Notes from yesterday's visit. The customer rents catering machines to shopping centres, play halls and indoor fairs. They want a soft ice cream vending robot: an unattended cabinet that freezes liquid mix, fills a paper cup, adds one of three sauces and one of three dry toppings, and hands it over after payment by phone. Their units change site weekly and get kicked, leaned on and washed by temporary staff.

- 1,200 machines a year.
- Plot against a wall: 1,250 mm wide, 1,050 mm deep, 2,600 mm ceiling, lit sign included.
- Wheeled through service doors 1,100 mm wide and 2,100 mm high; the sign may come off for this. At most 350 kg empty. It must not tip while open for loading.
- 80 servings of 100 g between refills, cups included; 60 an hour; 20 s each. Heaviest filled cup 0.3 kg.
- Their cup is fixed: 75 mm across the rim, 60 mm high, nesting at 8 mm. So is their 32 inch upright touch screen, 430 x 740 mm in front.
- Stored mix at 5 °C or below in a 32 °C hall.
- 230 V, 16 A socket; 2,000 W in running.
- Children will reach in. No hand may get at moving machinery, and nothing may close on a hand with more than 50 N. Approval to EN 60335-2-75.
- One attendant strips everything that touches the mix for the daily wash, without tools.
- Works cost 4,000 euros, with no more than 20,000 euros of special tooling.

We are a sheet-metal cabinet maker. Our laser table takes 3,000 x 1,500 mm, and only two of our people are qualified to braze refrigerant joints.

## Design

**What a busy hour asks**

Eighty servings are 8 kg of mix. If freezing takes about 200 kJ/kg, 60 servings an hour need 0.1 x 200 x 60 / 3,600 = 0.33 kW of cold, plus leakage and the heat of beating, up to 42 N m x 14.7 rad/s = 0.62 kW. Whether a 1.5 hp compressor gives 0.95 kW at the cylinder's cold has to be read from its table. The carrier's payload is small, 0.3 kg, but a customer may press on whatever holds the cup. I take 50 N for that.

**A low freezer and a cup that travels**

Freezer, cups and toppings need separate places, so the cup moves and the heavy units stand still. A bought six-axis arm would do it, but would take too much of 4,000 euros. Three simple axes are enough.

I could set the nozzle at hatch height and save most of the lift. That puts the cold box with its drive, about 45 kg, and 10 litres of mix some 300 mm higher in a cabinet that is wheeled weekly, and raises the tank's top from 840 to 1,140 mm. I keep it low. The nozzle ends at 499 mm and the hatch sill is at 716 mm. The cup arm's top is at 417 mm when filling, so it must rise 299 mm. The lift gets 300.

Drop hole, nozzle, topping funnel and hatch lie along 458 mm of width, inside a 500 mm traverse. In depth the cup must move 300 mm. A third slide would put another rail among the drips; a 150 mm arm swinging half a turn needs only a closed, greased gear case.

**Three axes, one set of parts**

Traverse and lift share one channel section, slider, end block and 15 mm guide.

- Traverse: about 6.6 kg moves. Reaching 250 mm/s in 0.1 s takes 6.6 x 2.5 = 17 N; the drive is rated at 120 N. That needs 120 x 0.020 / 2π = 0.38 N m before losses, from a 1.8 N m stepper.
- Lift: about 2.8 kg, or 27 N, against 50 N. The 0.4 N m brake on a 12 mm lead holds 2π x 0.4 / 0.012 = 209 N before friction, so it also holds the 50 N press.
- Swing: reaching 180 degrees/s in 0.1 s with about 0.017 kg m² takes 0.5 N m. A 0.45 N m stepper through 17 and 85 teeth is rated at 1.6 N m.

Each screw runs in two 608 bearings. The single traverse carriage sees roughly 65 N x 0.1 m + 50 N x 0.23 m = 18 N m when someone presses on the cup. The give at the hatch must be tested.

**Freezing and drawing**

The stainless cylinder is 90 mm in bore and 280 long. A 750 W motor gives 5.1 N m at 1,400 rpm; a 10 to 1 worm box makes that about 42 N m at 140 rpm. I estimate 40 N m for firm ice cream, so the margin is thin and motor current must be watched. Firmer ice cream needs a slower worm box. Twelve pitched vanes push forward and three hinged acetal scrapers clean the wall.

The shaft seal comes out with the beater. If it leaks, mix falls through the open lantern of the worm box to a tray and tell-tale hose, not into the bearings.

The clear head holds 1 bar over a 97 mm seal: 739 N, or 185 N for each of four hand nuts. The draw piston sees at most 0.1 x 491 = 49 N from the mix; a 300 N push rod also covers ring friction.

The tank holds 10 litres under its lid pad. Its floor falls 3 degrees to the feed, so it drains through the cylinder, but for a few millilitres behind the feed that must be wiped out. Four laps of copper coil, foam and a stirrer keep it cold, and a pressure regulator keeps the coil from freezing the mix.

**A hatch that children will test**

The screen's lower edge is at 1,010 mm. A shutter rising 202 mm would reach 1,113, so it opens downward. A steel guard forms walls and roof behind the hatch, and the raised cup arm is its floor. The carrier has power only while shutter and door are shut. The shutter drive is limited to 30 N, with a light beam and a sensitive edge as well. Its 2 mm lead is self-locking, so a caught hand can't push the shutter down. A flush red button left of the hatch reopens it whenever it isn't quite shut; the raised cup arm is still the floor then. With the shutter shut, the button only cuts the carrier's power, as opening would let a hand down into the cabinet. Beater and dispensers run on behind the locked door, where a second button stops them. In a power cut the shutter can't reopen, and an attendant must turn its screw from behind the door. That can hold a caught hand, and isn't solved: a back-up supply to lower the shutter isn't in the model yet.

**Cups and flavours**

One tall stack of 100 would be 60 + 99 x 8 = 852 mm high. Six tubes on a turret hold nearly the same in 278 mm: five stacks of 19 and four cups in the separator make 99. Toppings come from three auger canisters, sauces from three peristaltic pumps whose hoses end at the funnel.

**Cabinet and door for weekly moves**

The frame is 40 x 2 mm square tube with 1.5 mm skins. The four castors are rated at 200 kg each. When one hangs free, two opposite ones carry nearly all of the 310 kg, about 155 kg each, slightly too much for castors rated at 150 kg. Whether the stronger ones are sold at the same height of 110 mm has to be checked before ordering. The castors stand 614 mm apart in depth. With the door open and the front castors swivelled to the rear, its 56 kg acts at most 0.61 m before the wheels, 34 kg m, against about 254 x 0.38 = 97 kg m from the rest.

Staff who lean on the open door add to its moment. A foot of folded 3 mm steel is welded under the free edge, 30 mm off the floor and some 950 mm before the wheels, so the machine leans by 30 / 950, about 2 degrees, and then stands on it. With the door shut the foot is up to 178 mm ahead of the wheels and clears ramps up to 30 / 178, about 1 in 6. On steeper ones it grounds and can lift the door on its hinges. The customer must say how steep theirs are; the foot may have to fold up.

Three hinges, each backed by a brace, carry the door. Over 1,520 mm between the outer two, its weight pulls with 550 x 0.49 / 1.52 = 177 N. The window is polycarbonate, which takes knocks and stops the light of the UV lamp inside.

**What 1,200 a year pays for**

Press tools or large mouldings would break the tooling limit. Sheet parts are laser cut and folded; the channel's extrusion die is the main special tool. A whole door rim would be over 5 m long, so it is rolled in halves of about 2.7 m that fit the table. The piece cut from the door flange yields the electrical box's lid. Sheet that touches the mix is 304, bare of paint; outer skins are powder-coated DC01. Motors with built-in drivers, pumps, separator, worm box and refrigeration units are bought.

**Wiring, hoses and assembly**

The electrical box sits on a high shelf, above the mix. Corrugated conduit clipped at both ends of each loop feeds the carrier; leads and an earth strap cross the hinge. The drip tray drains to a waste tank.

The valves are brazed to the cold box on the bench. The condensing unit then slides in from behind, leaving two refrigerant joints to braze in the cabinet, both reached from the back. Carrier and door are built separately and fitted before the back is closed.

For the wash, the piston pin is pulled and four hand nuts free the head, which comes forward with the piston; the beater follows. Pump and stirrer are held by knurled nuts.

**Check against the brief**

The model that follows has no tank or cylinder that comes out for the wash. The customer's answer on that, the castors' height, the refrigerant, the shutter in a power cut and the beater's speed under the power limit hold up its release.

- Plot and ceiling: met; about 1,100 wide, 910 deep and 2,310 high with the sign, of 1,250, 1,050 and 2,600. The 140 mm left behind for the condenser's air is to be tested.
- Service doors: met; 984 wide and 1,940 high without the sign, of 1,100 and 2,100. Taking the sign and its brackets off means 21 screws, tedious for a rental fleet.
- Mass: met; the pieces add up to about 310 kg, of 350.
- Tipping: met for the door's own weight, on the estimate above. About 55 kg hung on the open door's free edge would tip the machine if the door had no foot, and staff lean there. With the foot it leans about 2 degrees and stands; how hard it lands is to be tested.
- 80 servings: met with 99 cups and 10 litres, if the tank is topped up once the cylinder has filled.
- 20 s: 14.3 s by adding the moves, without acceleration; to be tested.
- 60 an hour, and mix at 5 °C: to be tested.
- 0.3 kg cup: met by all three drives.
- Cup, screen, sauces and toppings: met; drawn for 75 x 60 mm cups nesting at 8 mm, a 430 x 740 mm screen and three of each flavour. Payment by phone is to be tested.
- 16 A: met in running, as the plates add up to 15 A; the compressor's starting current is to be tested.
- 2,000 W: exceeded if everything runs at its plate, since compressor, beater (750 W at the shaft, so about 750 / 0.8 = 940 W drawn), fan, screen, computer and the door's lights alone make about 2,200 W. The controller must slow the beater while the compressor runs. This leaves the beater 2,000 - 1,260 = 740 W, less what the 24 V drives draw, which may cost freezing speed. The beater's speed and the running power are to be tested.
- Closing force: the drive is limited to 30 N, but the peak as the shutter meets a hand is to be tested. Hand protection and EN 60335-2-75: open while a power cut can hold a caught hand, which needs the back-up supply; the rest is to be tested.
- Wash without tools: missed for tank and cylinder, which are fixed and are washed in place. Head, piston, beater, pump and stirrer come out by hand, though the pump must be threaded out under the shelf. The topping funnel, which no mix touches, is screwed on and is wiped in place. Whether tank and cylinder may stay in place for the wash is a question for the customer. If not, a tank and a cylinder liner that lift out by hand and still pass the cold have to be worked out.
- Cost and tooling: not costed, which is due before release. Shared axis parts, folded sheet and bought drives serve them; the head, milled in four set-ups, works against them.
- Refrigerant: missed; the compressor is for R404A, whose GWP of about 3,900 exceeds the EU's 150 for new self-contained units. Another has to be chosen, with compressor and valves to suit.
- Brazing: 12 joints x 1,200 = 14,400 a year for two people; their hours have to be worked out.
- Kicks and washing: not shown; dents and water at the vents are to be tested.

Two more trade-offs: the edges of the large welded skins need deburring by hand before powder coating, and anyone can press the button by the hatch, so pranks may cost sales.

design.py (build123d, millimetres) builds the pieces and their assembly, and ends with product, the parts list, where each made piece names the folder of its shop programs. Its other words: bodies: what moves as one, the first standing still; joins: how the copies of a body hold; joints: a tree, each at 0 in the pose drawn; stops: copies that meet at the end of a range; loops: pins that close a linkage; couples: gears, screws, belts and cables; cables: drawn only; order: each copy with the way it comes from, and how far; show: about six seconds of the product at work; yearly: how many are made in a year; spec: the ratings, loads, sizes and flows of such a product; drives: what moves each axis; tools: tool points with their payload. Part 1 of 6:

FILE: design.py
"""Soft ice cream vending robot: cabinet, door, freezer, three-axis cup carrier, dispensers and electrics."""

import math
from functools import cache

from build123d import *


UP, DOWN, LEFT, RIGHT, FRONT, BACK = (0, 0, 1), (0, 0, -1), (-1, 0, 0), (1, 0, 0), (0, -1, 0), (0, 1, 0)
CUT = Mode.SUBTRACT
PITCH = {3: 0.5, 4: 0.7, 5: 0.8, 6: 1, 8: 1.25}
CLEAR, SUNK_D = {3: 3.4, 4: 4.5, 5: 5.5, 6: 6.6, 8: 9}, 11.2
CLINCH, RIVET_NUT_D, WELD_NUT_HOLE = {4: 5.4, 5: 6.4, 6: 8.7}, 6, 10.5  # holes for the nuts that carry the threads in sheet
BUSH_HOLE, SMALL_BUSH_HOLE, GLAND_HOLE, SENSOR_D = 40, 28, 16.5, 8


def grid(a, b, x=0, y=0):
    """The four corners of an a x b pattern about x, y."""
    return [(x + i * a / 2, y + j * b / 2) for i, j in ((-1, -1), (1, -1), (1, 1), (-1, 1))]


def ring(radius, count, start=0):
    """Points evenly spaced on a circle."""
    turns = [math.radians(start + k * 360 / count) for k in range(count)]
    return [(radius * math.cos(a), radius * math.sin(a)) for a in turns]


# ---- Cabinet
WIDTH, DEPTH, HEIGHT = 982, 905, 1940
SKIN, PLATE, THICK = 1.5, 2, 3  # sheet for skins, for decks and racks, for loaded brackets
EDGE_BREAK = 0.3  # on the skins' cut edges that a hand grips or reaches through
CAB_W, CAB_FRONT, CAB_BOTTOM, CAB_TOP = 950, 90, 110, 1885
TUBE, TUBE_WALL = 40, 2  # frame
INNER_W, FRAME_BACK = CAB_W - 2 * SKIN, DEPTH - SKIN
FRAME_D, FRAME_MID = FRAME_BACK - CAB_FRONT, (FRAME_BACK + CAB_FRONT) / 2
POSTS = grid(INNER_W - TUBE, FRAME_D - TUBE, 0, FRAME_MID)
POST_X, POST_FOOT = (INNER_W - TUBE) / 2, CAB_BOTTOM + TUBE
POST_L, RAIL_GAP = CAB_TOP - SKIN - TUBE - POST_FOOT, FRAME_D - 2 * TUBE
FLOOR_Z = POST_FOOT + PLATE
RUNNER_W, RUNNER_T = 100, 4
CASTOR_X, CASTOR_SPAN, CASTOR_HOLES = 330, 614, grid(46, 66)
WHEEL_D, WHEEL_W, CASTOR_TRAIL = 70, 32, 18
CASTORS = grid(2 * CASTOR_X, CASTOR_SPAN, 0, FRAME_MID)
SERVICE_H, SERVICE_ROWS = 450, (-160, 0, 160)  # two vented panels at the back
SERVICE_Z = [CAB_BOTTOM + (k + 0.5) * SERVICE_H for k in range(2)]
BACK_H, BACK_ROWS = CAB_TOP - CAB_BOTTOM - 2 * SERVICE_H, (-375, -125, 125, 375)
BACK_Z = CAB_TOP - BACK_H / 2
VENT_L, VENT_W, VENT_PITCH, SIDE_INTAKE = 90, 8, 16, 375  # too narrow for a finger
APRON_Y, LEDGE_Z, WALL_Y, DECK_Z, DECK_RAIL_Y, DECK_BACK = 315, 350, 412, 480, 729, 902  # stepped deck that shuts off the compressor's bay, with a rail under the beater's drive
REAR_Y, RISER_X, DECK_NOTCH = 878, (-340, -385), (-320, 390, 860)  # pipes and mains pass its rear corners: from left, from right, from behind
SHELF_Z, SHELF_FRONT, SHELF_BACK, SHELF_LIP = 1200, 420, 860, 30
INTAKE_Y, GLAND_AT, ANTENNA_AT = 428, (405, 820), (-300, 200)
APRON_BUSH, DECK_BUSH, SHELF_BUSH, DRAIN_X, DRAIN_Z = (-130, 205), (-330, 778), (-231, 490), 350, 255  # ways for cables and hose
LAMP_Y, LAMP_L, LAMP_SPAN = (470, 530), 440, 420  # work lamp and UV lamp
SHADE_Y, SHADE, STOP_AT, STOP_HOLES = 548, (480, 70), (420, 456), [(-40, 0), (40, 0)]  # the UV lamp's shade, and the stop button behind the door

# ---- Door, laid out across X and up Z
FACE_W, FACE_H, FACE_R, EDGE_W, EDGE_D, PROUD = 743, 1860, 100, 8, 16, 30
MID_Z = HEIGHT - FACE_H / 2
FACE_X = (FACE_W - WIDTH) / 2
FACE_SKIN = (FACE_W - 2 * EDGE_W, FACE_H - 2 * EDGE_W, FACE_R - EDGE_W)
DOOR_W, DOOR_H, DOOR_R, DOOR_X = WIDTH - EDGE_W, 1800, 90, EDGE_W / 2
DOOR_BACK, FLANGE_W, FACE_OVERLAP = 86, 45, 18
RIM_D = DOOR_BACK - PROUD - 2 * SKIN
GASKET, GASKET_Z = (904, 1744, 40, 9, 5.5), 1002  # width, height and corner of its middle line, then its section, which is squeezed by a quarter
SCREEN_W, SCREEN_H, SCREEN_Z, ACTIVE_W, ACTIVE_H = 430, 740, 1380, 393, 698
SCREEN_STUDS = [(s * 226, z) for s in (-1, 1) for z in (-330, 0, 330)]
SCREEN_D, COMPUTER_HOLES = 48, grid(200, 100)  # VESA 200 x 100
HATCH_X, HATCH_SILL, HATCH_H, HATCH_TOP_W, HATCH_SILL_W = -338, 716, 197, 152, 114
# The cone window: each opening is a run of corners, and (via, end) pairs for arcs
SCOOP = [(-207, 744), ((-218, 825), (-183, 892)), ((-54, 951), (30, 930)), ((63, 895), (80, 843)), ((129, 803), (46, 775)),
         ((5, 732), (-42, 745)), ((-80, 700), (-125, 714)), ((-186, 673), (-207, 744))]
CONE_LEFT = [(-158, 652), ((-137, 665), (-121, 685)), ((-70, 679), (-32, 714)), ((3, 710), (35, 725)), (-30, 512), (-158, 652)]
CONE_RIGHT = [(61, 742), (100, 738), (102, 361), (-15, 494), (61, 742)]
PANE, PANE_T = [(-170, 968, 10), (-234, 850, 10), (-234, 640, 10), (85, 335, 12), (146, 335, 12), (146, 968, 12)], 4
PANE_STUDS = [(-150, 940), (-208, 652), (-50, 490), (124, 360), (124, 540), (124, 720), (100, 940)]
PANE_HOLE, TAPE_W, BIG_WASHER = 6, 9, (4.3, 16, 1)  # the holes leave the pane room to swell
HINGE_AT, HINGE_D, HINGE_L, DOOR_SWING = (DOOR_X - DOOR_W / 2, 94), 14, 45, 100  # in the step behind the door
LOCK_Y, LOCK_Z, LOCK_D, LOCK_FLATS, LOCK_REACH, LOCK_SQUARE = PROUD + SKIN + TUBE / 2, 1080, 19, 16, 76, 6  # lock in the right rim
KEEPER_D, KEEPER_L, ROLLER_D, ROLLER_W, HOOK_R, PAST_CENTRE = 16, 14, 16, 11, 48, 1.5  # boss and CF6 cam follower
DOOR_SWITCH_Z, EDGE_LEAD_Y, EDGE_LEAD_Z, HEADER_LEAD_X, LEAD_HOLE = 940, 10, 1500, -150, 10
STUD_D, STUD_T, STUD_HOLE, TAG_T, TAG_L, EARTH_STUDS = 14, 1, 5, 0.8, 18, [(-420, 1300), (200, 1700), (700, 1100)]  # on door, left side and right side
STAY_PIVOT, STAY_PIN, STAY_W, SHOULDER, LUG_W, LUG_T, LUG_REACH = Vector(-330, 76), Vector(-150, 164.5), 22, (8, 3.5), 30, 10, 74.5
FRICTION_WASHER, STAY_SPRING = (8.2, 20, 1), (8.2, 18, 1.5)  # bore, outside, height as fitted; the disc springs are 2.2 high when free, and press with 220 N
STAY_GRIP, STAY_Z = THICK + 2 * FRICTION_WASHER[2] + STAY_SPRING[2], CAB_TOP - SKIN - TUBE - LUG_T - FRICTION_WASHER[2] - THICK
BRACE_L, BRACE_Z = DOOR_W - 2 * SKIN, (280, 970, STAY_Z - LUG_T - TUBE / 2)  # tubes across the door; the top one takes the stay's pull
HINGE_Z = [z - 25 for z in BRACE_Z]  # a brace backs each hinge
LOCK_POST_Z = BRACE_Z[1] + TUBE / 2
LOCK_POST_L = LOCK_Z + 30 - LOCK_POST_Z
DOOR_FOOT_L, DOOR_FOOT_GAP = 60, 30  # the gap clears ramps up to 1 in 6
STAY_SHUT, STAY_OPEN = ((STAY_PIN - HINGE_AT - (STAY_PIVOT - HINGE_AT).rotate(Axis.Z, -a)).length for a in (0, DOOR_SWING))

# ---- Shutter
SHUTTER_W, SHUTTER_FOOT, SHUTTER_TOP, SHUTTER_TRAVEL, SHUTTER_Y = 168, 690, 911, 202, 2
GUIDE_W, GUIDE_T, GUIDE_LIP, GUIDE_REBATE, GUIDE_L, GUIDE_Z = 20, 6, 5, 2.2, 420, 715
GUIDE_X, GUIDE_STUDS, GUIDE_STUD_X = SHUTTER_W / 2 + 0.4, (-190, 0, 190), 7.5
SHUTTER_SCREW, SHUTTER_LEAD, SHUTTER_MOTOR_Z, SHUTTER_NUT_HOLES = (-440, 30), 2, 455, [(-9.5, 0), (9.5, 0)]  # outside the guard; at 5 degrees the screw locks itself
SHUTTER_ARM_T, SHUTTER_STOP_X, SHUTTER_SWITCH_Y = 4, -452, 58
SHUTTER_ARM = [(24, -26), (46, -26), (46, -21, 2), (31, -9, 8), (27, 11, 6), (4, 11, 4), (4, 35, 4), (-19, 35, 4), (-19, -20, 2), (0, -20, 2), (0, -10, 2),
               (17, -10, 4), (24, -19, 4)]  # about the screw; it passes between the guide's studs and the rising cup arm
GUARD_W, GUARD_D, GUARD_FOOT, GUARD_TOP = 156, 112, 706, 930  # walls and roof of the hatch; the cup arm is its floor
GUARD_SKIRT, GUARD_STEP = 66, 14  # behind the skirts the walls end that much higher, so the door opens over the raised arm
SAFETY_EDGE_H, LIGHT_BEAM_Z, CUP_SENSOR_Z, SENSOR_X, SENSOR_REACH = 6, 902, 742, 102, 36
SAFETY_LOOP_X, SAFETY_LOOP_Y, SAFETY_LEAD_X = (-472, -430), 54, -408  # the safety edge's lead: fixed and moving leg of its loop, and its run up the shutter
SAFETY_LOOP_Z, SAFETY_LEAD_Z = SHUTTER_FOOT - SHUTTER_TRAVEL / 2 - 5, SHUTTER_FOOT + SHUTTER_ARM_T + 2
HATCH_BUTTON_AT, HATCH_BUTTON_L = (-451, 822), 32  # between the shutter's guide and the door's rim; its thread is the lock's

# ---- Header, laid out across X and up Z
HEADER_Y, HEADER_SKIN, HEADER_FRAME, ROUTER_R = 36, 5, 20, 5
HEADER = [(481, 1916, 35), (481, 2172, 35), (58, 2176), (40, 2226, 35), (-15, 2241, 30), (-45, 2232), (-58, 2276, 18), (-100, 2266),
          (-152, 2258), (-180, 2278, 20), (-206, 2260), (-232, 2310, 15), (-284, 2304, 12), (-298, 2284), (-354, 2284, 10), (-366, 2258),
          (-420, 2284, 100), (-486, 2298, 14), (-512, 2204, 14), (-442, 2186), (-446, 2166), (-486, 2190, 14), (-520, 2158, 10), (-512, 2134),
          (-562, 2158, 45), (-618, 2108, 45), (-574, 2040), (-584, 2008, 12), (-516, 1968), (-530, 1912, 14), (-420, 1942), (-400, 1916)]
HEADER_ROOM = [(465, 1930, 22), (465, 2156, 22), (45, 2160), (25, 2215, 20), (-190, 2245), (-245, 2290, 10), (-365, 2240), (-478, 2280, 6),
               (-492, 2216, 4), (-422, 2198), (-432, 2142), (-510, 2114), (-560, 2138, 25), (-596, 2104, 25), (-556, 2044), (-562, 2014, 6),
               (-498, 1976), (-400, 1960), (-390, 1930)]
PLAQUE = [(-530, 1982, 3), (-496, 2026), (-428, 2022, 8), (-410, 2062), (-348, 2064), (-310, 2050, 8), (-258, 2098), (-222, 2072, 8), (-165, 2090),
          (-62, 2102), (-20, 2116, 60), (20, 2126, 40), (46, 2164, 3), (24, 2166), (30, 2214, 18), (-40, 2218), (-66, 2264, 8), (-86, 2264, 8),
          (-104, 2232), (-126, 2256, 8), (-152, 2228), (-178, 2264, 12), (-214, 2238), (-234, 2300, 6), (-272, 2298, 6), (-276, 2268), (-346, 2274, 6),
          (-358, 2226), (-405, 2266, 80), (-480, 2286, 5), (-497, 2226, 5), (-405, 2210), (-420, 2158), (-460, 2124), (-486, 2174, 5), (-506, 2156, 5),
          (-484, 2106), (-520, 2104), (-556, 2146, 26), (-608, 2104, 30), (-556, 2048), (-570, 2016, 4)]
UNDERLINE = [(-518, 1928, 2), (-250, 2004), (4, 2030, 3), (32, 2096, 2), (-34, 2080), (-58, 2092), (-496, 2006, 3)]
PLAQUE_T = 10
HEADER_BRACKET_X, BRACKET_W, BRACKET_H, BRACKET_T, BRACKET_SPAN, BRACKET_ROWS, PAD = 254, 80, 200, 5, 50, (70, 180), (100, RIM_D)
HEADER_SCREWS = [(-350, 1923), (0, 1923), (380, 1923), (473, 2040), (260, 2166), (-92, 2249), (-330, 2270), (-470, 2162), (-480, 1949)]  # from behind
HEADER_LEAD_Z, HEADER_LED_Z = 1990, (2030, 2110)

# ---- Linear modules of traverse and lift: U along the axis from the motor's end, V across, W up from the base
BEAM_W, BEAM_H, BEAM_FLOOR, BEAM_WALL, SCREW_W, BOLT_V = 62, 54, 8, 4, 37, 21.5
RAIL_W, RAIL_H, RAIL_PITCH, CAR_W, CAR_H, CAR_L, CAR_HOLES = 15, 10, 80, 32, 16, 58, grid(25, 25)  # MGN15H guide
RAIL_HOLE, RAIL_COUNTERBORE = 3.5, (6, 4.5)  # MGN15 rail, for M3 cap screws
BLOCK_L, BLOCK_W, BLOCK_TOP, SEAT_DEPTH, BLOCK_BORE = 16, 52, 57, 9, 15
B608, B6001, PRESS = (8, 22, 7), (12, 28, 8), 0.02  # bore, outside, width; the seats are that much smaller
SLIDER_L, SLIDER_W, SLIDER_BASE, SLIDER_TOP = 60, 50, BEAM_FLOOR + CAR_H, 64
CHANNEL_W, CHANNEL_FLOOR, SLIDER_SEAT, SLIDER_HOLES, COVER_W = 32, 55, 50, grid(40, 41), 28
LEAD_D, NUT_D, NUT_FLANGE, NUT_HOLES = 12, 18, 5, [(-13, 0), (13, 0)]
BUFFER_D, BUFFER_L, HOME_W = 8, 10, 40
MOUNT_L, MOUNT_BORE, SPIGOT_D, SPIGOT_L, SPIGOT_BORE, SPIGOT_WALL, CLAMP_HOLES = 40, 22, 21.94, 2, 18, 4, (14, 27)
NEMA17, NEMA23 = (42, 22, grid(31, 31), 5), (57, 38.1, grid(47.14, 47.14), 8)  # flange, pilot, holes, shaft
END_ROOM = BLOCK_L + BUFFER_L + SLIDER_L / 2
TRAVERSE, LIFT, SWING = (-5, 495), (-10, 300), (0, 180)
TRAVERSE_LEAD, LIFT_LEAD = 20, 12
TRAVERSE_L, LIFT_L = (b - a + 2 * END_ROOM for a, b in (TRAVERSE, LIFT))
TRAVERSE_U, LIFT_U = END_ROOM + TRAVERSE[1], END_ROOM + LIFT[1]
TRAVERSE_Z, TRAVERSE_SLIDER_X, TRAVERSE_FEET = 305, -400, (60, 280, 490)
LIFT_Z, LIFT_FEET, COLUMN_TOP = 688, (248, 338), 460
CONDUIT_D, CLIP_HOLE, CLIP_H, FLOOR_CLIP, BEAM_CLIPS, CLIP_W, SWING_CLIP, CLIP_PEG = 10, 5, 8, (-155, 171), (170, 385), 16, (-50, -18), 5  # the carrier's conduit

# ---- Swing unit, about its axis, from the top of its bracket
SWING_Y, SWING_Z, SWING_REACH, SWING_T, ARM_L = 210, 368, 52, 4, 150
MODULE, PINION_TEETH, WHEEL_TEETH, BACKLASH = 0.8, 17, 85, 0.06
CENTRES = MODULE * (PINION_TEETH + WHEEL_TEETH) / 2
GEAR_Z, GEAR_W, GEAR_BORE, WHEEL_HUB, PINION_HUB, PINION_L, PINION_SCREW_Z, FLAG_R = 3, 8, 10, 16, 11, 14, 11, 26
CASE_X, CASE_W, CASE_R, CASE_H, CASE_HOLES = (-43, 67), 86, 9, 21, grid(92, 68, 12, 0)
POCKET_R, POCKET_END, POCKET_W, POCKET_H, BOSS_D, SEAT_Z, BOSS_H, BOSS_BORE = 37, 62, 42, 17, 38, 20, 36, 22
SPINDLE_FLANGE, ARM_Z, SPINDLE_PILOT, ARM_HOLES = 40, 44, 10, ring(13, 3, 60)
SMALL_KEY, SMALL_KEY_Z = (3, 3, 12), 11  # DIN 6885
ARM_W, ARM_T, ARM_REACH = 34, 5, 197
ARM_SIDE = [(74, 90, 6), (74, 144, 20), (65, 187, 4)]  # half width and distance from the axis of the arm's plate, which fills the hatch's floor
NEST_BORE, NEST_SEAT, NEST_DEPTH, NEST_WALL, NEST_FLANGE, NEST_HOLES = 66, 58, 15, 3, (92, 4), ring(41, 3, 90)
CUP_RIM, CUP_TOP, CUP_FOOT, CUP_H, CUP_LIP, CUP_NEST = 75, 70, 56, 60, 2, 8
CUP_Y = SWING_Y + ARM_L

# ---- Freezer, about the cylinder's axis at its front face
FREEZER = Vector(-62, 405, 565)
FREEZER_W, FREEZER_TOP, FREEZER_BOTTOM = 240, 275, DECK_Z - FREEZER.Z
FREEZER_D, FRONT_T, REAR_T, FOOT_W, FOOT_HOLES = 324, 4, 8, 22, grid(264, 240, 0, 160)
FREEZER_H, FREEZER_IN, BOTTOM_Z = FREEZER_TOP - FREEZER_BOTTOM, FREEZER_D - FRONT_T - REAR_T, FREEZER_BOTTOM + 4
CYL_BORE, CYL_D, CYL_L, FEED_D, FEED_BORE, FEED_Y, FEED_TOP = 90, 94, 280, 19, 16, 260, 66  # the feed ends flush in the tank's floor
CAP_SPIGOT, CAP_T, CAP_HUB, CAP_L, CAP_BUSH, WEEP = 3, 8, 56, 50, (22, 25, 15), (34, 40)  # behind the bush the bore widens, so a leak runs out
CAP_Y = CYL_L - CAP_SPIGOT
COIL_D, COIL_WALL, COIL_BEND, ELBOW_R, COIL_Y, COIL_PITCH, COIL_TURNS, SOCKET = 8, 0.9, 24, 40, 35, 14, 14.5, 10
COIL_R, COIL_BACK, COIL_SIZE, TAIL_Y = (CYL_D + COIL_D) / 2, COIL_Y + COIL_PITCH * COIL_TURNS, (COIL_D, COIL_WALL, COIL_BEND), FREEZER_D + 45
TANK_W, TANK_Y, TANK_R, TANK_FOOT, TANK_FLOOR, TANK_FALL, TANK_MOUTH = 200, (20, 295), 20, 61, 65, 3, (180, 178, 123)  # 10 litres under the lid's pad; its floor falls to the feed
TANK_TOP, TANK_TURNS = FREEZER_TOP - PLATE, range(250, 89, -40)  # heights of the coil round its walls
# Cylinder and tank are two circuits side by side; their four tails leave by the rear plate
INLET_X, OUTLET_X, TEE_Z, VALVE_L = -(TANK_W + COIL_D) / 2, -76, 20, 70
TAILS = [(INLET_X, COIL_R), (OUTLET_X, -COIL_R), (INLET_X, TANK_TURNS[0]), (OUTLET_X, TANK_TURNS[-1])]
COIL_FRONT, COIL_REAR, VALVE_Y = TANK_Y[0] - COIL_D / 2, TANK_Y[1] + COIL_D / 2, TAIL_Y - SOCKET
TANK_LAPS = [corner for high, low in zip(TANK_TURNS, TANK_TURNS[1:])
             for corner in ((INLET_X, COIL_FRONT, high), (-INLET_X, COIL_FRONT, low), (-INLET_X, COIL_REAR, low), (INLET_X, COIL_REAR, low))]
TANK_COIL = [(INLET_X, TAIL_Y - 20, TANK_TURNS[0]), *TANK_LAPS[:-1], (OUTLET_X, COIL_REAR, TANK_TURNS[-1]), (OUTLET_X, TAIL_Y, TANK_TURNS[-1])]
FEED_PORT = (0, VALVE_L / 2, 40)
TANK_FEED = [(INLET_X, VALVE_Y + FEED_PORT[1], COIL_R + FEED_PORT[2] - SOCKET), (INLET_X, VALVE_Y + FEED_PORT[1], TANK_TURNS[0]),
             (INLET_X, TANK_COIL[0][1] - SOCKET, TANK_TURNS[0])]
TANK_PROBE, CYL_PROBE_Y, PROBE_D, LEVEL_AT, LEVEL_HOLE, LEVEL_Z = (-45, 110), 262, 6, (68, 256), 12, 100
STIRRER_AT, STIRRER_SLOT, STIRRER_STUDS, PADDLE = (-64, 256), (64, 12), [(-42, -20), (-42, 20)], (60, 50, 95)  # paddle: width, height, foot
LID_D, LID_SKIRT, LID_PAD, PUMP_HOLE, PUMP_STUDS = 218, 22, 12, 48, [(-35, 0), (35, 0)]
PUMP_RING, PUMP_RING_Z = (12, 2.5), FEED_TOP - 10  # on the pump's spigot, in the feed tube
LEAK_X, LEAK_Y, LEAK_L, LEAK_DRAIN_X, TELL_TALE_Z = -110, 784, 200, -140, 388  # tray under the gearbox's lantern and the valves, in the cabinet
HEAD_W, HEAD_H, HEAD_T, HEAD_R, HEAD_STUDS = 126, 124, 18, 12, grid(96, 58)
VALVE_W, VALVE_D, VALVE_BORE, NOZZLE_Y = 50, 70, 25, FREEZER.Y - CUP_Y
HEAD_SPIGOT, HEAD_GROOVE, PORT_D, PORT_Z, NOSE_D, NOSE_L = (89.6, 6), (93, 101, 2.3), 18, -33, 12, 12
SEAT_BORE, SEAT_RAMP = 22, (-47.5, -43)  # the bore narrows under the port, so no ring rubs the port's edge
NOZZLE_T, NOZZLE_HOLES, STAR = 4, grid(36, 36), (10.5, 6)  # six-point nozzle
NOZZLE_RING, NOZZLE_GROOVE, INSERT, MAGNET, HEAD_MAGNET = (26, 2), (25.2, 30.8, 1.5), (5, 8), (6, 3), (42, 9)
HEAD_SWITCH_Z, HEAD_SWITCH_HOLES = HEAD_H / 2 + 10, [(-11, 0), (11, 0)]
PISTON_D, PISTON_Z, PISTON_L, PLUG_D, PLUG_L, STROKE = 24.8, -61, 144, 21.8, 41, 30
PISTON_RINGS, GROOVE_W, PISTON_SLOT, PIN_D, PIN_HOLE, PIN_DROP = ((9, 17), (49, 20)), 4, (8.2, 22), 6, 6.1, 11  # rings: height and bore
PIN_KNOB, PIN_RING, PIN_SEAT = (12, 10), (4, 1.5), (6.5, 3)
PIN_MOUTH, RING_LEAD, LEAD_ROUND = 7.6, 20, 1.5  # lead-in for the pin's ring to ISO 3601-2: its mouth, its angle and the radius of its edges
PIN_GROOVE = (PISTON_D - PIN_SEAT[1] + 0.7, 2)
PUSH_ROD_Z, PUSH_ROD_HOLES = 182, grid(54, 70)
HOOD_W, HOOD_H, HOOD_D, HOOD_Z, HOOD_HOLES = 150, 160, 83, 165, grid(174, 110)
KEYPAD, KEYPAD_HOLES = (143, 156, 10), grid(110, 120)
GEARBOX_HOLES, GEARBOX_Y, GEARBOX_HUB, WORM_X, MOTOR_Z, WORM_RATIO = grid(100, 100), 84, (37, 130), 50, 80, 10  # size 50 worm box
DRIVE_Y, DRIVE_D, BIG_KEY, BIG_KEY_Y, FORK, FORK_D, FORK_LEAD, END_WASHER = 300, 25, (8, 7, 50), 108, (12.2, 24), 30, 2, (8.4, 34, 4)
DRIVE_STEP, DRIVE_L = FREEZER_D + GEARBOX_HUB[0] - DRIVE_Y, FREEZER_D + GEARBOX_HUB[1] - 2 - DRIVE_Y
BEATER_D, BEATER_Y, BEATER_L, TANG, PILOT, JOURNAL = 22, -5, 328.5, (12, 28), (8, 8), (21.9, 50)  # the pilot cone finds bush and fork
SPIDER_T, SPIDER_R, SPIDER_W, SPIDER_Y = 8, 42, 20, range(48, 253, 68)
HORN_Y = SPIDER_Y[-1] + SPIDER_T  # the seal lies between the last spider and the end cap, and comes out on the beater
# A scraper hinges on its bead and leans forward, so the ice cream presses it to the wall; the bead lies to one side, so it fits one way only
BEAD_D, BEAD_R, BLADE_RAKE, BLADE_T, BLADE_W, BLADE_HEEL, BLADE_PLAY, BLADE_SWING = 8, 33, 70, 3.5, 24.7, 19, 0.15, 4
BLADE_L, BLADE_Y, BLADE_LEAD = 267.5, 6.5, 30  # its rear end is cut aslant, to enter the bore
FLIGHT_T, FLIGHT_PITCH, FLIGHT_AT, FLIGHT_ROOT, FLIGHT_TIP, FLIGHT_R = 4, 35, 73, (9.4, 9), (36, 28), 43.4  # vanes between the scrapers, pitched in degrees
FLIGHT_Y = [27, *((a + b + SPIDER_T) / 2 for a, b in zip(SPIDER_Y, SPIDER_Y[1:]))]  # the first three sweep the port

# ---- Condensing unit, from the top of its tray
TRAY = Vector(-60, 680, FLOOR_Z + 22)
TRAY_W, TRAY_D, TRAY_H, TRAY_FEET = 620, 420, 22, grid(652, 340)
COMPRESSOR_AT, COMPRESSOR_HOLES = (-205, -60), grid(150, 170)
CONDENSER_AT, CONDENSER, CONDENSER_HOLES, FAN_HOLES = (60, 170), (420, 66, 290), grid(446, 40), grid(250, 250)
SUCTION_PORT, DISCHARGE_PORT, INLET_PORT, OUTLET_PORT = (100, 20, 110), (100, -30, 70), (-185, -53, 250), (185, -53, 40)
DRIER_L, LAGGING_T, DUCT_W = 110, 6, 10
SUCTION_SIZE, DISCHARGE_SIZE, LIQUID_SIZE = (12, 0.9, 30), (8, 1, 25), (6, 1, 25)  # outside, wall, bend radius
SUCTION, DISCHARGE = (Vector(COMPRESSOR_AT) + port - (SOCKET, 0, 0) for port in (SUCTION_PORT, DISCHARGE_PORT))
INLET, OUTLET = (Vector(CONDENSER_AT) + port + (0, SOCKET, 0) for port in (INLET_PORT, OUTLET_PORT))


def riser(x, z, socket):
    """Up behind the deck and forward into a valve, where the joint is brazed from the back; the long legs take the compressor's shake."""
    end, y = FREEZER + (socket[0], VALVE_Y + VALVE_L - SOCKET, socket[1]) - TRAY, REAR_Y - TRAY.Y
    return [(x - TRAY.X, y, z), (x - TRAY.X, y, end.Z), (end.X, y, end.Z), end]


SUCTION_PIPE = [SUCTION, SUCTION + (45, 0, 0), SUCTION + (45, 85, 0), *riser(RISER_X[0], SUCTION.Z, (OUTLET_X, TEE_Z))]
LAGGING = [SUCTION + (SOCKET + 2, 0, 0), *SUCTION_PIPE[1:-1], SUCTION_PIPE[-1] + (0, SOCKET + 2, 0)]
DISCHARGE_PIPE = [DISCHARGE, (0, DISCHARGE.Y, DISCHARGE.Z), (0, 30, DISCHARGE.Z), (0, 30, INLET.Z), (INLET.X, 30, INLET.Z), INLET]
LIQUID_PIPE = [OUTLET - (0, DRIER_L - SOCKET, 0), (OUTLET.X, -20, OUTLET.Z), (-30, -20, OUTLET.Z), *riser(RISER_X[1], OUTLET.Z, TAILS[0])]

# ---- Cup dispenser, about the drop hole, from the top of its stand
DROP = Vector(120, CUP_Y, 570)
TURRET_R, TURRET_D, TURRET_T, CELL_D, CELL_WALL, CELL_L, CELL_Z, DISC_Z = 84, 260, 5, 80, 2, 278, 4, (8, 250)
STAND_X, STAND_Y, STAND_FEET, STAND_FOOT_Y = (-59, 225), (-132, 140), (0, 95, 190), 153
HUB_D, HUB_T, HUB_Z, HUB_BOSS, HUB_L, HUB_HOLES, HUB_SCREW_Z = 70, 5, 3, 20, 19, ring(20, 3, 60), 11
KEY_HOLES, DROP_HOLE, INDEX_R = ring(20, 3), 86, 122  # the upper disc is turned a cell on, so its key holes lie over the screws
INDEX_AT, INDEX_MARKS = (TURRET_R, INDEX_R), ring(INDEX_R, 6)
SEPARATOR_W, SEPARATOR_H, SEPARATOR_HOLES = 120, 44, [(0, 53), (0, -53), (-53, 0)]
RING_TEETH, SCROLL_TEETH, SCROLL_SHELF = 88, 20, -37  # module 1
SCROLLS = ring((RING_TEETH + SCROLL_TEETH) / 2, 4, 45)
GEAR_MOTOR_HOLES, GEAR_MOTOR_SHAFT, GEAR_MOTOR_PASS = grid(18, 33, 0, 7.5), (6, 20), 10

# ---- Toppings, from the middle of the rack's front edge, and sauces
TOPPING = Vector(-330, WALL_Y - PLATE, 600)
CANISTER_X, CANISTER, CANISTER_Y, AUGER_Z, CANISTER_LUG = (-70, 0, 70), (64, 225, 260), 24, 24, (27, -11)
LUG_HOLES = [(x + CANISTER_LUG[0], CANISTER_Y + CANISTER_LUG[1]) for x in CANISTER_X]
RACK_W, RACK_D, RACK_FRONT, RACK_BACK, RACK_HOLES = 224, 285, 160, 70, [(-80, -140), (80, -140)]
FUNNEL_Y, FUNNEL_D, FUNNEL_W, FUNNEL_H, FUNNEL_MOUTH, FUNNEL_HOLES = -25, 34, 200, 92, 36, [(-28, 13), (42, 13)]
SPOUT_X, SPOUT_D, SPOUT_L, SPOUT_Z, HOSE_GRIP = (-10, 0, 10), 6, 80, -98, 12
SAUCE = Vector(-280, 450, SHELF_Z)
SAUCE_X, SAUCE_W, SAUCE_D, SAUCE_H, SAUCE_FEET = (-98, 0, 98), 300, 200, 100, grid(260, 226, 0, 100)
BOTTLE_D, BOTTLE_H, BOTTLE_Y, SAUCE_PUMP_HOLE, SAUCE_PUMP_SCREWS = 90, 260, 130, 34, [(-35, 0), (35, 0)]
DRIP_X, DRIP_L, DRIP_D, DRIP_H, DRIP_Y, DRAIN_D, DRAIN_L, WASTE_AT = -15, 820, 86, 22, 364, 12, 30, (DRAIN_X + 10, 215)

# ---- Electrical box, about the middle of its back wall
BOX_W, BOX_H, BOX_D, BOX_LIP = 500, 400, 160, 22
BOX = Vector(150, 840, SHELF_Z + BOX_H / 2)
BOX_FEET, BOX_BUSHES, BOX_LID_HOLES = grid(440, 100, 0, 80), [(-160, 70), (0, 70), (160, 70), (80, 70)], grid(BOX_W + 24, 320)
BOX_EARTH, LID_EARTH = (225, -20), (225, -130)
DIN_Y, DIN_L, RELAY_RAIL, RELAY_RAIL_L = 100, 470, (-175, -75), 100  # top-hat rails 35 x 7.5, EN 60715
DIN_HOLES = [(x + s * (length / 2 - 8), y) for (x, y), length in (((0, DIN_Y), DIN_L), (RELAY_RAIL, RELAY_RAIL_L)) for s in (-1, 1)]
MAINS_GEAR = {"Terminal block": (200, 40, 60, 50), "Breaker": (156, 36, 86, 72), "Mains filter": (110, 44, 96, 66),  # place, width, height, depth
              "Contactor": (60, 45, 78, 86), "Safety relay": (20, 23, 100, 112), "Inverter": (-36, 72, 142, 127),
              "Drive supply": (-123, 86, 125, 128), "Screen supply": (-194, 40, 125, 113)}
RELAY_GEAR = {"Carrier relay": (-160, 23, 100, 112), "Fuse block": (-190, 24, 70, 60)}
SWITCHGEAR = MAINS_GEAR | RELAY_GEAR
GEAR_AT = {name: (x, RELAY_RAIL[1] if name in RELAY_GEAR else DIN_Y, PLATE) for name, (x, *_) in SWITCHGEAR.items()}
BOARD, BOARD_AT, BOARD_HOLES, STANDOFF_L, STANDOFF_HOLE = (220, 120, 1.6), (0, -80), [(x, y) for x in (-105, 0, 105) for y in (-38, 38)], 10, 4.2
PLUG_Y, PLUG_H = 52, 10  # keyed headers along the board's lower and upper edge: their places and poles
LOWER_PLUGS = {"carrier": (-89, 5), "toppings": (-66, 4), "valves": (-48, 3), "keypad": (-30, 4), "push rod": (-12, 2), "mix pump": (2, 2), "probes": (17, 3),
               "turret": (35, 4), "separator": (57, 5), "cup sensor": (77, 3), "door": (95, 4)}
UPPER_PLUGS = {"supply": (-92, 2), "safety": (-66, 3), "sauces": (-20, 4), "inverter": (-42, 3), "stirrer": (12, 2), "level": (30, 3), "contactor": (50, 2),
               "lamps": (76, 4), "waste": (94, 2)}


# ---- Sketches and features that many pieces share

def at(x, y, z, way=UP, across=None):
    """A place whose own Z points that way, and whose own X points across."""
    return Plane((x, y, z), across or (BACK if way in (LEFT, RIGHT) else RIGHT), way).location


def outline(corners):
    """A sketch through corners (x, y), or (x, y, radius) where they are round."""
    with BuildSketch() as sketch:
        Polygon(*(c[:2] for c in corners), align=None)
        for x, y, radius in (c for c in corners if len(c) == 3):
            fillet(sketch.vertices().sort_by_distance((x, y, 0))[0], radius)
    return sketch.sketch


def curved(run):
    """A sketch bounded by lines to points, and by arcs through (via, end)."""
    with BuildSketch() as sketch:
        with BuildLine():
            here = run[0]
            for step in run[1:]:
                edge = ThreePointArc(here, *step) if isinstance(step[0], tuple) else Line(here, step)
                here = edge @ 1
        make_face()
    return sketch.sketch


def fold(plane, path, t, span, radius=None):
    """Adds sheet t thick on the left of the path, bent at each corner, over the span along the plane's normal."""
    points, inner = [Vector(p) for p in path], radius or t
    normals = [Vector(a.Y - b.Y, b.X - a.X).normalized() for a, b in zip(points, points[1:])]
    near, far = [], []
    for p, n, m in zip(points, [normals[0], *normals], [*normals, normals[-1]]):
        q, turn = p + (n + m) * (t / (1 + n.dot(m))), n.cross(m).Z
        radii = ((), ()) if abs(turn) < 1e-9 else ((inner + t,), (inner,)) if turn > 0 else ((inner,), (inner + t,))
        near.append((p.X, p.Y, *radii[0]))
        far.append((q.X, q.Y, *radii[1]))
    with BuildSketch(plane.offset(span[0])) as section:
        add(outline(near + far[::-1]))
    extrude(section.sketch, amount=span[1] - span[0])


def holes(plane, points, d, depth):
    """Holes that go down from the plane."""
    with BuildSketch(plane) as circles:
        with Locations(*points):
            Circle(d / 2)
    extrude(circles.sketch, amount=-depth, mode=CUT)


def tapped(plane, points, d, depth):
    """Blind threads, drilled three pitches deeper."""
    holes(plane, points, d, depth)
    holes(plane, points, d - PITCH[d], depth + 3 * PITCH[d])


def lead_in(plane, points, d, size=0.5):
    """Chamfers the mouths of bores."""
    with Locations(*(plane.location * Pos(x, y, -size / 2) for x, y in points)):
        Cone(d / 2, d / 2 + size, size, mode=CUT)


def turned(profile):
    """Adds a half section of (radius, z) corners, revolved about Z."""
    with BuildSketch(Plane.XZ) as section:
        add(outline(profile))
    revolve(section.sketch, Axis.Z)


def block(low, high, radius=0, along=Axis.Z, mode=Mode.ADD):
    """A box between two corners, its edges along one axis rounded."""
    box = Solid.make_box(*(b - a for a, b in zip(low, high)), Plane(origin=low))
    add(box.fillet(radius, box.edges().filter_by(along)) if radius else box, mode=mode)


def rod(d, start, end, mode=Mode.ADD):
    """A cylinder between two points, or between two heights on Z."""
    a, b = (Vector(0, 0, p) if isinstance(p, (int, float)) else Vector(p) for p in (start, end))
    add(Solid.make_cylinder(d / 2, (b - a).length, Plane(origin=a, z_dir=b - a)), mode=mode)


def gear(module, teeth, backlash):
    """The sketch of an involute spur gear, 20 degrees, with a tooth on +X."""
    pitch, angle = module * teeth / 2, math.radians(20)
    base, tip, root = pitch * math.cos(angle), pitch + module, pitch - 1.25 * module
    involute = lambda r: math.tan(math.acos(min(base / r, 1))) - math.acos(min(base / r, 1))
    half = lambda r: (math.pi * module / 2 - backlash) / (2 * pitch) + involute(pitch) - involute(r)
    polar = lambda r, a: (r * math.cos(a), r * math.sin(a))
    low, step = max(base, root), 2 * math.pi / teeth
    run = [polar(root, -half(root))]
    for a in (k * step for k in range(teeth)):
        run += [polar(low, a - half(low))] * (low > root)
        run += [(polar(pitch, a - half(pitch)), polar(tip, a - half(tip))), polar(tip, a + half(tip)),
                (polar(pitch, a + half(pitch)), polar(low, a + half(low)))]
        run += [polar(root, a + half(root))] * (low > root) + [polar(root, a + step - half(root))]
    return curved(run)


def flat_piece(sketch, t):
    """A piece cut from sheet, in the XY plane."""
    with BuildPart() as piece:
        extrude(sketch, amount=t, dir=UP)
    return piece.part


def tube_piece(d, wall, length):
    with BuildPart() as piece:
        with BuildSketch():
            Circle(d / 2)
            Circle(d / 2 - wall, mode=CUT)
        extrude(amount=length)
    return piece.part


def pipe_piece(points, d, wall, radius):
    """A tube bent through the points, or with no wall a rod."""
    with BuildPart() as piece:
        with BuildLine() as path:
            FilletPolyline(*points, radius=radius)
        with BuildSketch(Plane(origin=points[0], z_dir=Vector(points[1]) - Vector(points[0]))):
            Circle(d / 2)
            if wall:
                Circle(d / 2 - wall, mode=CUT)
        sweep(path=path.wire())
    return piece.part


def wind(d, wall, radius, pitch, turns):
    """Adds tube wound right-handed about Z, from +X at z = 0, half turn by half turn."""
    with BuildSketch(Plane.XZ) as section:
        with Locations((radius, 0)):
            Circle(d / 2)
            Circle(d / 2 - wall, mode=CUT)
    half = Edge.make_helix(pitch, pitch / 2, radius)
    sweep(section.sketch, Wire([Pos(0, 0, k * pitch / 2) * Rot(0, 0, 180 * k) * half for k in range(round(2 * turns))]), is_frenet=True)


def vents(columns, rows, x=0, y=0):
    """A field of air slots, cut from the sketch in hand."""
    with Locations((x, y)), GridLocations(VENT_L + 20, VENT_PITCH, columns, rows):
        SlotOverall(VENT_L, VENT_W, mode=CUT)


# ---- Cabinet

def frame_tube(length):
    with BuildSketch() as section:
        RectangleRounded(TUBE, TUBE, 2 * TUBE_WALL)
        RectangleRounded(TUBE - 2 * TUBE_WALL, TUBE - 2 * TUBE_WALL, TUBE_WALL, mode=CUT)
    extrude(section.sketch, amount=length)


TUBE_FACE = Plane(at(0, TUBE / 2, 0, BACK, UP))  # its own X runs along the tube
POST_HOLES = [z + row - POST_FOOT for z in SERVICE_Z for row in SERVICE_ROWS] + [BACK_Z + row - POST_FOOT for row in BACK_ROWS]
SERVICE_HOLES, BACK_HOLES = ([(s * POST_X, row) for s in (-1, 1) for row in rows] for rows in (SERVICE_ROWS, BACK_ROWS))


def make_cross_rail():
    with BuildPart() as rail:
        frame_tube(INNER_W)
        holes(TUBE_FACE, [(INNER_W / 2, 0)], CLEAR[4], TUBE_WALL)  # vent for welding
    return rail.part


def make_post():
    with BuildPart() as post:
        frame_tube(POST_L)
        holes(TUBE_FACE, [(z, 0) for z in POST_HOLES], RIVET_NUT_D, TUBE_WALL)
    return post.part


def make_runner():
    with BuildPart() as runner:
        w = RUNNER_W / 2
        fold(Plane.XZ, [(-w, TUBE), (-w, 0), (w, 0), (w, TUBE)], RUNNER_T, (-RAIL_GAP / 2, RAIL_GAP / 2))
        holes(Plane.XY.offset(RUNNER_T), [(x, y + s * CASTOR_SPAN / 2) for s in (-1, 1) for x, y in CASTOR_HOLES], WELD_NUT_HOLE, RUNNER_T)
    return runner.part


def lid_of_frame(t, notch):
    """Floor or roof: its top at z = 0, with a flange down at each side between the rails."""
    w, d, flat = INNER_W / 2, RAIL_GAP / 2 - 2, INNER_W / 2 - 2 * t - 1
    fold(Plane.XZ, [(w, -TUBE), (w, 0), (-w, 0), (-w, -TUBE)], t, (-d, d))
    with BuildSketch(Plane.XY.offset(-t)) as sheet:
        Rectangle(2 * flat, 2 * d + 2)
        Rectangle(INNER_W - 2 * notch, FRAME_D)
        with Locations(*grid(INNER_W - 2 * t - 1, 0)[:2]):
            Rectangle(2 * t + 1, RAIL_GAP, mode=CUT)
    extrude(sheet.sketch, amount=t)


def make_floor():
    with BuildPart() as floor:
        lid_of_frame(PLATE, TUBE + 0.5)
        with BuildSketch():
            with Locations((0, INTAKE_Y - FRAME_MID)), GridLocations(VENT_L + 20, VENT_PITCH, 5, 13):
                SlotOverall(VENT_L, VENT_W)
        extrude(amount=-PLATE, mode=CUT)
        holes(Plane.XY, [(TRAY.X + x, TRAY.Y + y - FRAME_MID) for x, y in TRAY_FEET], CLINCH[4], PLATE)
        holes(Plane.XY, [(GLAND_AT[0], GLAND_AT[1] - FRAME_MID)], GLAND_HOLE, PLATE)
        holes(Plane.XY, [(FLOOR_CLIP[0], FLOOR_CLIP[1] - FRAME_MID)], CLIP_HOLE, PLATE)
    return floor.part


def make_roof():
    with BuildPart() as roof:
        lid_of_frame(SKIN, 0)
        holes(Plane.XY, [(ANTENNA_AT[0], ANTENNA_AT[1] - FRAME_MID)], GLAND_HOLE, SKIN)
    return roof.part


def make_side():
    with BuildPart() as side:
        with BuildSketch():
            Rectangle(DEPTH - CAB_FRONT, CAB_TOP - CAB_BOTTOM)
        extrude(amount=SKIN)
    return side.part


def make_back():
    with BuildPart() as back:
        with BuildSketch():
            RectangleRounded(INNER_W - 2, BACK_H - 2, 3)
            vents(4, 4, 0, BACK_H / 2 - 130)
        extrude(amount=SKIN)
        holes(Plane.XY.offset(SKIN), BACK_HOLES, CLEAR[4], SKIN)
    return back.part


def make_service_panel():
    with BuildPart() as panel:
        with BuildSketch():
            RectangleRounded(INNER_W - 2, SERVICE_H - 2, 3)
            for columns, x in ((4, 0), (1, -SIDE_INTAKE), (1, SIDE_INTAKE)):  # the condenser blows out through the middle field
                vents(columns, 17, x, TRAY.Z + CONDENSER[2] / 2 - SERVICE_Z[0])
        extrude(amount=SKIN)
        holes(Plane.XY.offset(SKIN), SERVICE_HOLES, CLEAR[4], SKIN)
    return panel.part


TRAVERSE_X = TRAVERSE_SLIDER_X + TRAVERSE_U
TRAVERSE_HOLES = [(u, s * BOLT_V) for u in TRAVERSE_FEET for s in (-1, 1)]


def make_deck():  # apron for the traverse, ledge for the drip tray, wall and top
    with BuildPart() as deck:
        steps = [(DECK_BACK, DECK_Z - 14), (DECK_BACK, DECK_Z), (WALL_Y, DECK_Z), (WALL_Y, LEDGE_Z), (APRON_Y, LEDGE_Z), (APRON_Y, FLOOR_Z)]
        fold(Plane.YZ, [(y - APRON_Y, z - FLOOR_Z) for y, z in steps], PLATE, (-INNER_W / 2, INNER_W / 2))
        apron, wall = (Plane(at(0, y - APRON_Y, -FLOOR_Z, FRONT)) for y in (APRON_Y, WALL_Y))
        ledge, top = (Plane(at(0, -APRON_Y, z - FLOOR_Z)) for z in (LEDGE_Z, DECK_Z))
        holes(apron, [(TRAVERSE_X - u, TRAVERSE_Z + v) for u, v in TRAVERSE_HOLES], CLINCH[5], PLATE)
        holes(apron, [APRON_BUSH, (DRAIN_X, DRAIN_Z)], BUSH_HOLE, PLATE)
        holes(ledge, [(DRAIN_X, DRIP_Y)], DRAIN_D + 10, PLATE)
        holes(wall, [(TOPPING.X + x, TOPPING.Z + z) for x, z in RACK_HOLES], CLINCH[4], PLATE)
        holes(top, [(FREEZER.X + x, FREEZER.Y + y) for x, y in FOOT_HOLES] + [(DROP.X + x, DROP.Y + STAND_FOOT_Y) for x in STAND_FEET], CLINCH[4], PLATE)
        holes(top, [(LEAK_DRAIN_X, LEAK_Y)], DRAIN_D + 10, PLATE)
        holes(wall, [(LEAK_DRAIN_X, TELL_TALE_Z)], SMALL_BUSH_HOLE, PLATE)
        for x0, x1 in ((-INNER_W / 2, DECK_NOTCH[0]), (DECK_NOTCH[1], INNER_W / 2)):
            block((x0, DECK_NOTCH[2] - APRON_Y, 0), (x1, DEPTH, DECK_Z), mode=CUT)
        holes(top, [DECK_BUSH], BUSH_HOLE, PLATE)
    return deck.part


def make_shelf():
    with BuildPart() as shelf:
        d, top = SHELF_BACK - SHELF_FRONT, Plane(at(0, -SHELF_FRONT, 0))
        fold(Plane.YZ, [(d, -SHELF_LIP), (d, 0), (0, 0), (0, -SHELF_LIP)], PLATE, (-INNER_W / 2, INNER_W / 2))
        holes(top, [(SAUCE.X + x, SAUCE.Y + y) for x, y in SAUCE_FEET] + [(s * LAMP_SPAN / 2 + BOX.X, y) for s in (-1, 1) for y in LAMP_Y], CLINCH[4], PLATE)
        holes(top, [(BOX.X + x, BOX.Y - y) for x, y in BOX_FEET], CLEAR[4], PLATE)
        holes(top, [(BOX.X + x, BOX.Y - y) for x, y in BOX_BUSHES], BUSH_HOLE + 6, PLATE)
        holes(top, [SHELF_BUSH], BUSH_HOLE, PLATE)
        holes(top, [(STOP_AT[0] + x, STOP_AT[1]) for x, _ in STOP_HOLES], CLINCH[4], PLATE)
    return shelf.part


def make_lamp_shade():  # stands between the UV lamp and the vents in the back
    return flat_piece(outline([(*corner, 3) for corner in grid(*SHADE)]), PLATE)


def make_keeper():  # carries the roller that the lock's hook drops over
    return ring_piece(6, KEEPER_D, KEEPER_L)


def make_sensor_bracket():
    with BuildPart() as bracket:
        fold(Plane.XZ, [(0, SENSOR_REACH + 10), (0, 0), (18, 0)], THICK, (-10, 10))
        holes(Plane(at(0, 0, SENSOR_REACH, LEFT)), [(0, 0)], SENSOR_D, THICK)
    return bracket.part


# ---- Door

def make_door_face():
    with BuildPart() as face:
        with BuildSketch():
            RectangleRounded(*FACE_SKIN)
            with Locations((0, SCREEN_Z - MID_Z)):
                RectangleRounded(SCREEN_W + 1, SCREEN_H + 1, 1, mode=CUT)
            with Locations((-FACE_X, -MID_Z)):
                for opening in (SCOOP, CONE_LEFT, CONE_RIGHT):
                    add(curved(opening), mode=CUT)
            with Locations((HATCH_X - FACE_X, HATCH_SILL - MID_Z)):
                sill, top = HATCH_SILL_W / 2, HATCH_TOP_W / 2
                add(outline([(-sill, 0, 6), (sill, 0, 6), (top, HATCH_H, 6), (-top, HATCH_H, 6)]), mode=CUT)
        extrude(amount=SKIN)
        holes(Plane.XY.offset(SKIN), [(HATCH_BUTTON_AT[0] - FACE_X, HATCH_BUTTON_AT[1] - MID_Z)], LOCK_D + 0.3, SKIN)
    return face.part


def half_rim(width, height, radius, depth, gap=0.1):
    """Adds the right half of a rim, rolled at its corners."""
    w, h = width / 2, height / 2
    fold(Plane.XY, [(gap, -h), (w, -h), (w, h), (gap, h)], SKIN, (0, depth), radius - SKIN)


def make_face_rim():
    with BuildPart() as rim:
        half_rim(*FACE_SKIN, PROUD - SKIN)
        holes(Plane(at(FACE_SKIN[0] / 2, EDGE_LEAD_Z - MID_Z, PROUD - EDGE_LEAD_Y, RIGHT)), [(0, 0)], LEAD_HOLE, SKIN)  # lead of the lit edge
    return rim.part


def make_door_panel():
    with BuildPart() as panel:
        with BuildSketch():
            RectangleRounded(DOOR_W, DOOR_H, DOOR_R)
            with Locations((FACE_X - DOOR_X, 0)):
                RectangleRounded(*FACE_SKIN)
                RectangleRounded(FACE_SKIN[0] - 2 * FACE_OVERLAP, DOOR_H - 2 * FACE_OVERLAP, DOOR_R, mode=CUT)
        extrude(amount=SKIN)
    return panel.part


PAD_Y = PROUD + SKIN + RIM_D / 2
BRACKET_Y = PAD_Y - 9
RIM_HOLES = [(HEADER_BRACKET_X + s * BRACKET_SPAN / 2, 0) for s in (-1, 1)]

def double_d(play=0):
    """The section of a 19 x 16 cam lock, or with play its hole."""
    with BuildSketch() as section:
        Circle((LOCK_D + play) / 2)
        Rectangle(LOCK_FLATS + play, 2 * LOCK_D, mode=Mode.INTERSECT)
    return section.sketch


def make_door_rim(lock=False):
    """Its own Z runs to the front. The left half is the right one turned upside down."""
    with BuildPart() as rim:
        half_rim(DOOR_W, DOOR_H, DOOR_R, RIM_D)
        top = Plane(at(0, DOOR_H / 2 * (1 if lock else -1), DOOR_BACK - SKIN - BRACKET_Y, BACK if lock else FRONT))
        holes(top, RIM_HOLES, CLEAR[5], SKIN)  # for the header
        if lock:
            extrude(at(DOOR_W / 2, LOCK_Z - MID_Z, DOOR_BACK - SKIN - LOCK_Y, RIGHT, UP) * double_d(0.3), amount=-SKIN, mode=CUT)
        else:
            holes(Plane(at(DOOR_X - HEADER_LEAD_X, -DOOR_H / 2, 9, FRONT)), [(0, 0)], LEAD_HOLE, SKIN)
    return rim.part


def make_left_rim():
    return make_door_rim()


def make_right_rim():
    return make_door_rim(lock=True)


def make_door_flange():
    with BuildPart() as flange:
        with BuildSketch():
            RectangleRounded(DOOR_W, DOOR_H, DOOR_R)
            RectangleRounded(DOOR_W - 2 * FLANGE_W, DOOR_H - 2 * FLANGE_W, DOOR_R - FLANGE_W, mode=CUT)
            with Locations((POST_X - TUBE / 2 - DOOR_X - 14, DOOR_SWITCH_Z - MID_Z)):
                RectangleRounded(72, 30, 5)  # presses the door switch
        extrude(amount=SKIN)
    return flange.part


def make_door_brace():
    with BuildPart() as brace:
        frame_tube(BRACE_L)
        holes(TUBE_FACE, [(BRACE_L / 2, 0)], CLEAR[4], TUBE_WALL)  # vent for welding
    return brace.part


def make_hinge_block():  # fills the door between a brace and the flange, behind a hinge
    with BuildPart() as piece:
        frame_tube(RIM_D - TUBE)
    return piece.part


def make_door_foot():  # under the free edge, its legs in line with panel and flange; it lands before the machine can tip over
    with BuildPart() as foot:
        w, h = RIM_D / 2 + SKIN, MID_Z - DOOR_H / 2 - DOOR_FOOT_GAP
        fold(Plane.YZ, [(-w, h), (-w, 0), (w, 0), (w, h)], THICK, (-DOOR_FOOT_L / 2, DOOR_FOOT_L / 2))
    return foot.part


def make_lock_post():  # stands on the middle brace and carries the lock in both its walls
    with BuildPart() as post:
        frame_tube(LOCK_POST_L)
        holes(TUBE_FACE, [(LOCK_Z - LOCK_POST_Z, 0)], LOCK_D + 0.5, TUBE)
    return post.part


def make_lock_cam():  # a hook: its jaw meets the roller at 14 degrees and draws the door in, and ends past centre, so the door's pull keeps it shut
    with BuildPart() as cam:
        jaw, throat, roof = HOOK_R + ROLLER_D / 2 + 0.1, HOOK_R - ROLLER_D / 2 - 4, ROLLER_D / 2 + PAST_CENTRE + 0.5
        with BuildSketch():
            add(outline([(-12, -16, 8), (throat, -16, 2), (throat, roof, 5), (jaw, roof, 5), (jaw, -24, 4), (jaw + 12, -24, 4), (jaw + 12, 19, 8), (-12, 19, 11)]))
            Rectangle(LOCK_SQUARE + 0.2, LOCK_SQUARE + 0.2, mode=CUT)
        extrude(amount=THICK)
    return cam.part


def make_door_stay():  # the end of its slot stops the door, and sprung washers on the slot hold it open against 13 N m
    with BuildPart() as stay:
        near, slot = STAY_SHUT - 6, SHOULDER[0] + 0.2
        with BuildSketch():
            with Locations((STAY_OPEN / 2, 0)):
                SlotCenterToCenter(STAY_OPEN + 8, STAY_W)
            with Locations(((near + STAY_OPEN - 0.1) / 2, 0)):
                SlotCenterToCenter(STAY_OPEN - 0.1 - near, slot, mode=CUT)
            Circle(slot / 2, mode=CUT)
        extrude(amount=THICK)
    return stay.part


def make_stay_lug():
    with BuildPart() as lug:
        w = LUG_W / 2
        with BuildSketch():
            add(outline([(-w, -LUG_REACH), (w, -LUG_REACH), (w, 12, 8), (-w, 12, 8)]))
        extrude(amount=LUG_T)
        holes(Plane.XY.offset(LUG_T), [(0, 0)], 6, LUG_T)
    return lug.part


def moved(corners, x, z):
    return [(c[0] - x, c[1] - z, *c[2:]) for c in corners]


def make_window():
    with BuildPart() as window:
        extrude(outline(moved(PANE, 0, HATCH_SILL)), amount=PANE_T, dir=UP)
        holes(Plane.XY.offset(PANE_T), moved(PANE_STUDS, 0, HATCH_SILL), PANE_HOLE, PANE_T)
    return window.part


def make_shutter():
    with BuildPart() as shutter:
        with BuildSketch(Plane.XZ):
            RectangleRounded(SHUTTER_W, SHUTTER_TOP - SHUTTER_FOOT, 2, align=(Align.CENTER, Align.MIN))
        extrude(amount=-PLATE)
    return shutter.part


def make_shutter_arm():  # carries the nut, meets both buffers and is seen by the shutter's switch
    with BuildPart() as arm:
        extrude(outline(SHUTTER_ARM), amount=SHUTTER_ARM_T, dir=UP)
        holes(Plane.XY.offset(SHUTTER_ARM_T), [(0, 0)], 10.5, SHUTTER_ARM_T)
        holes(Plane.XY.offset(SHUTTER_ARM_T), SHUTTER_NUT_HOLES, CLEAR[3], SHUTTER_ARM_T)
    return arm.part
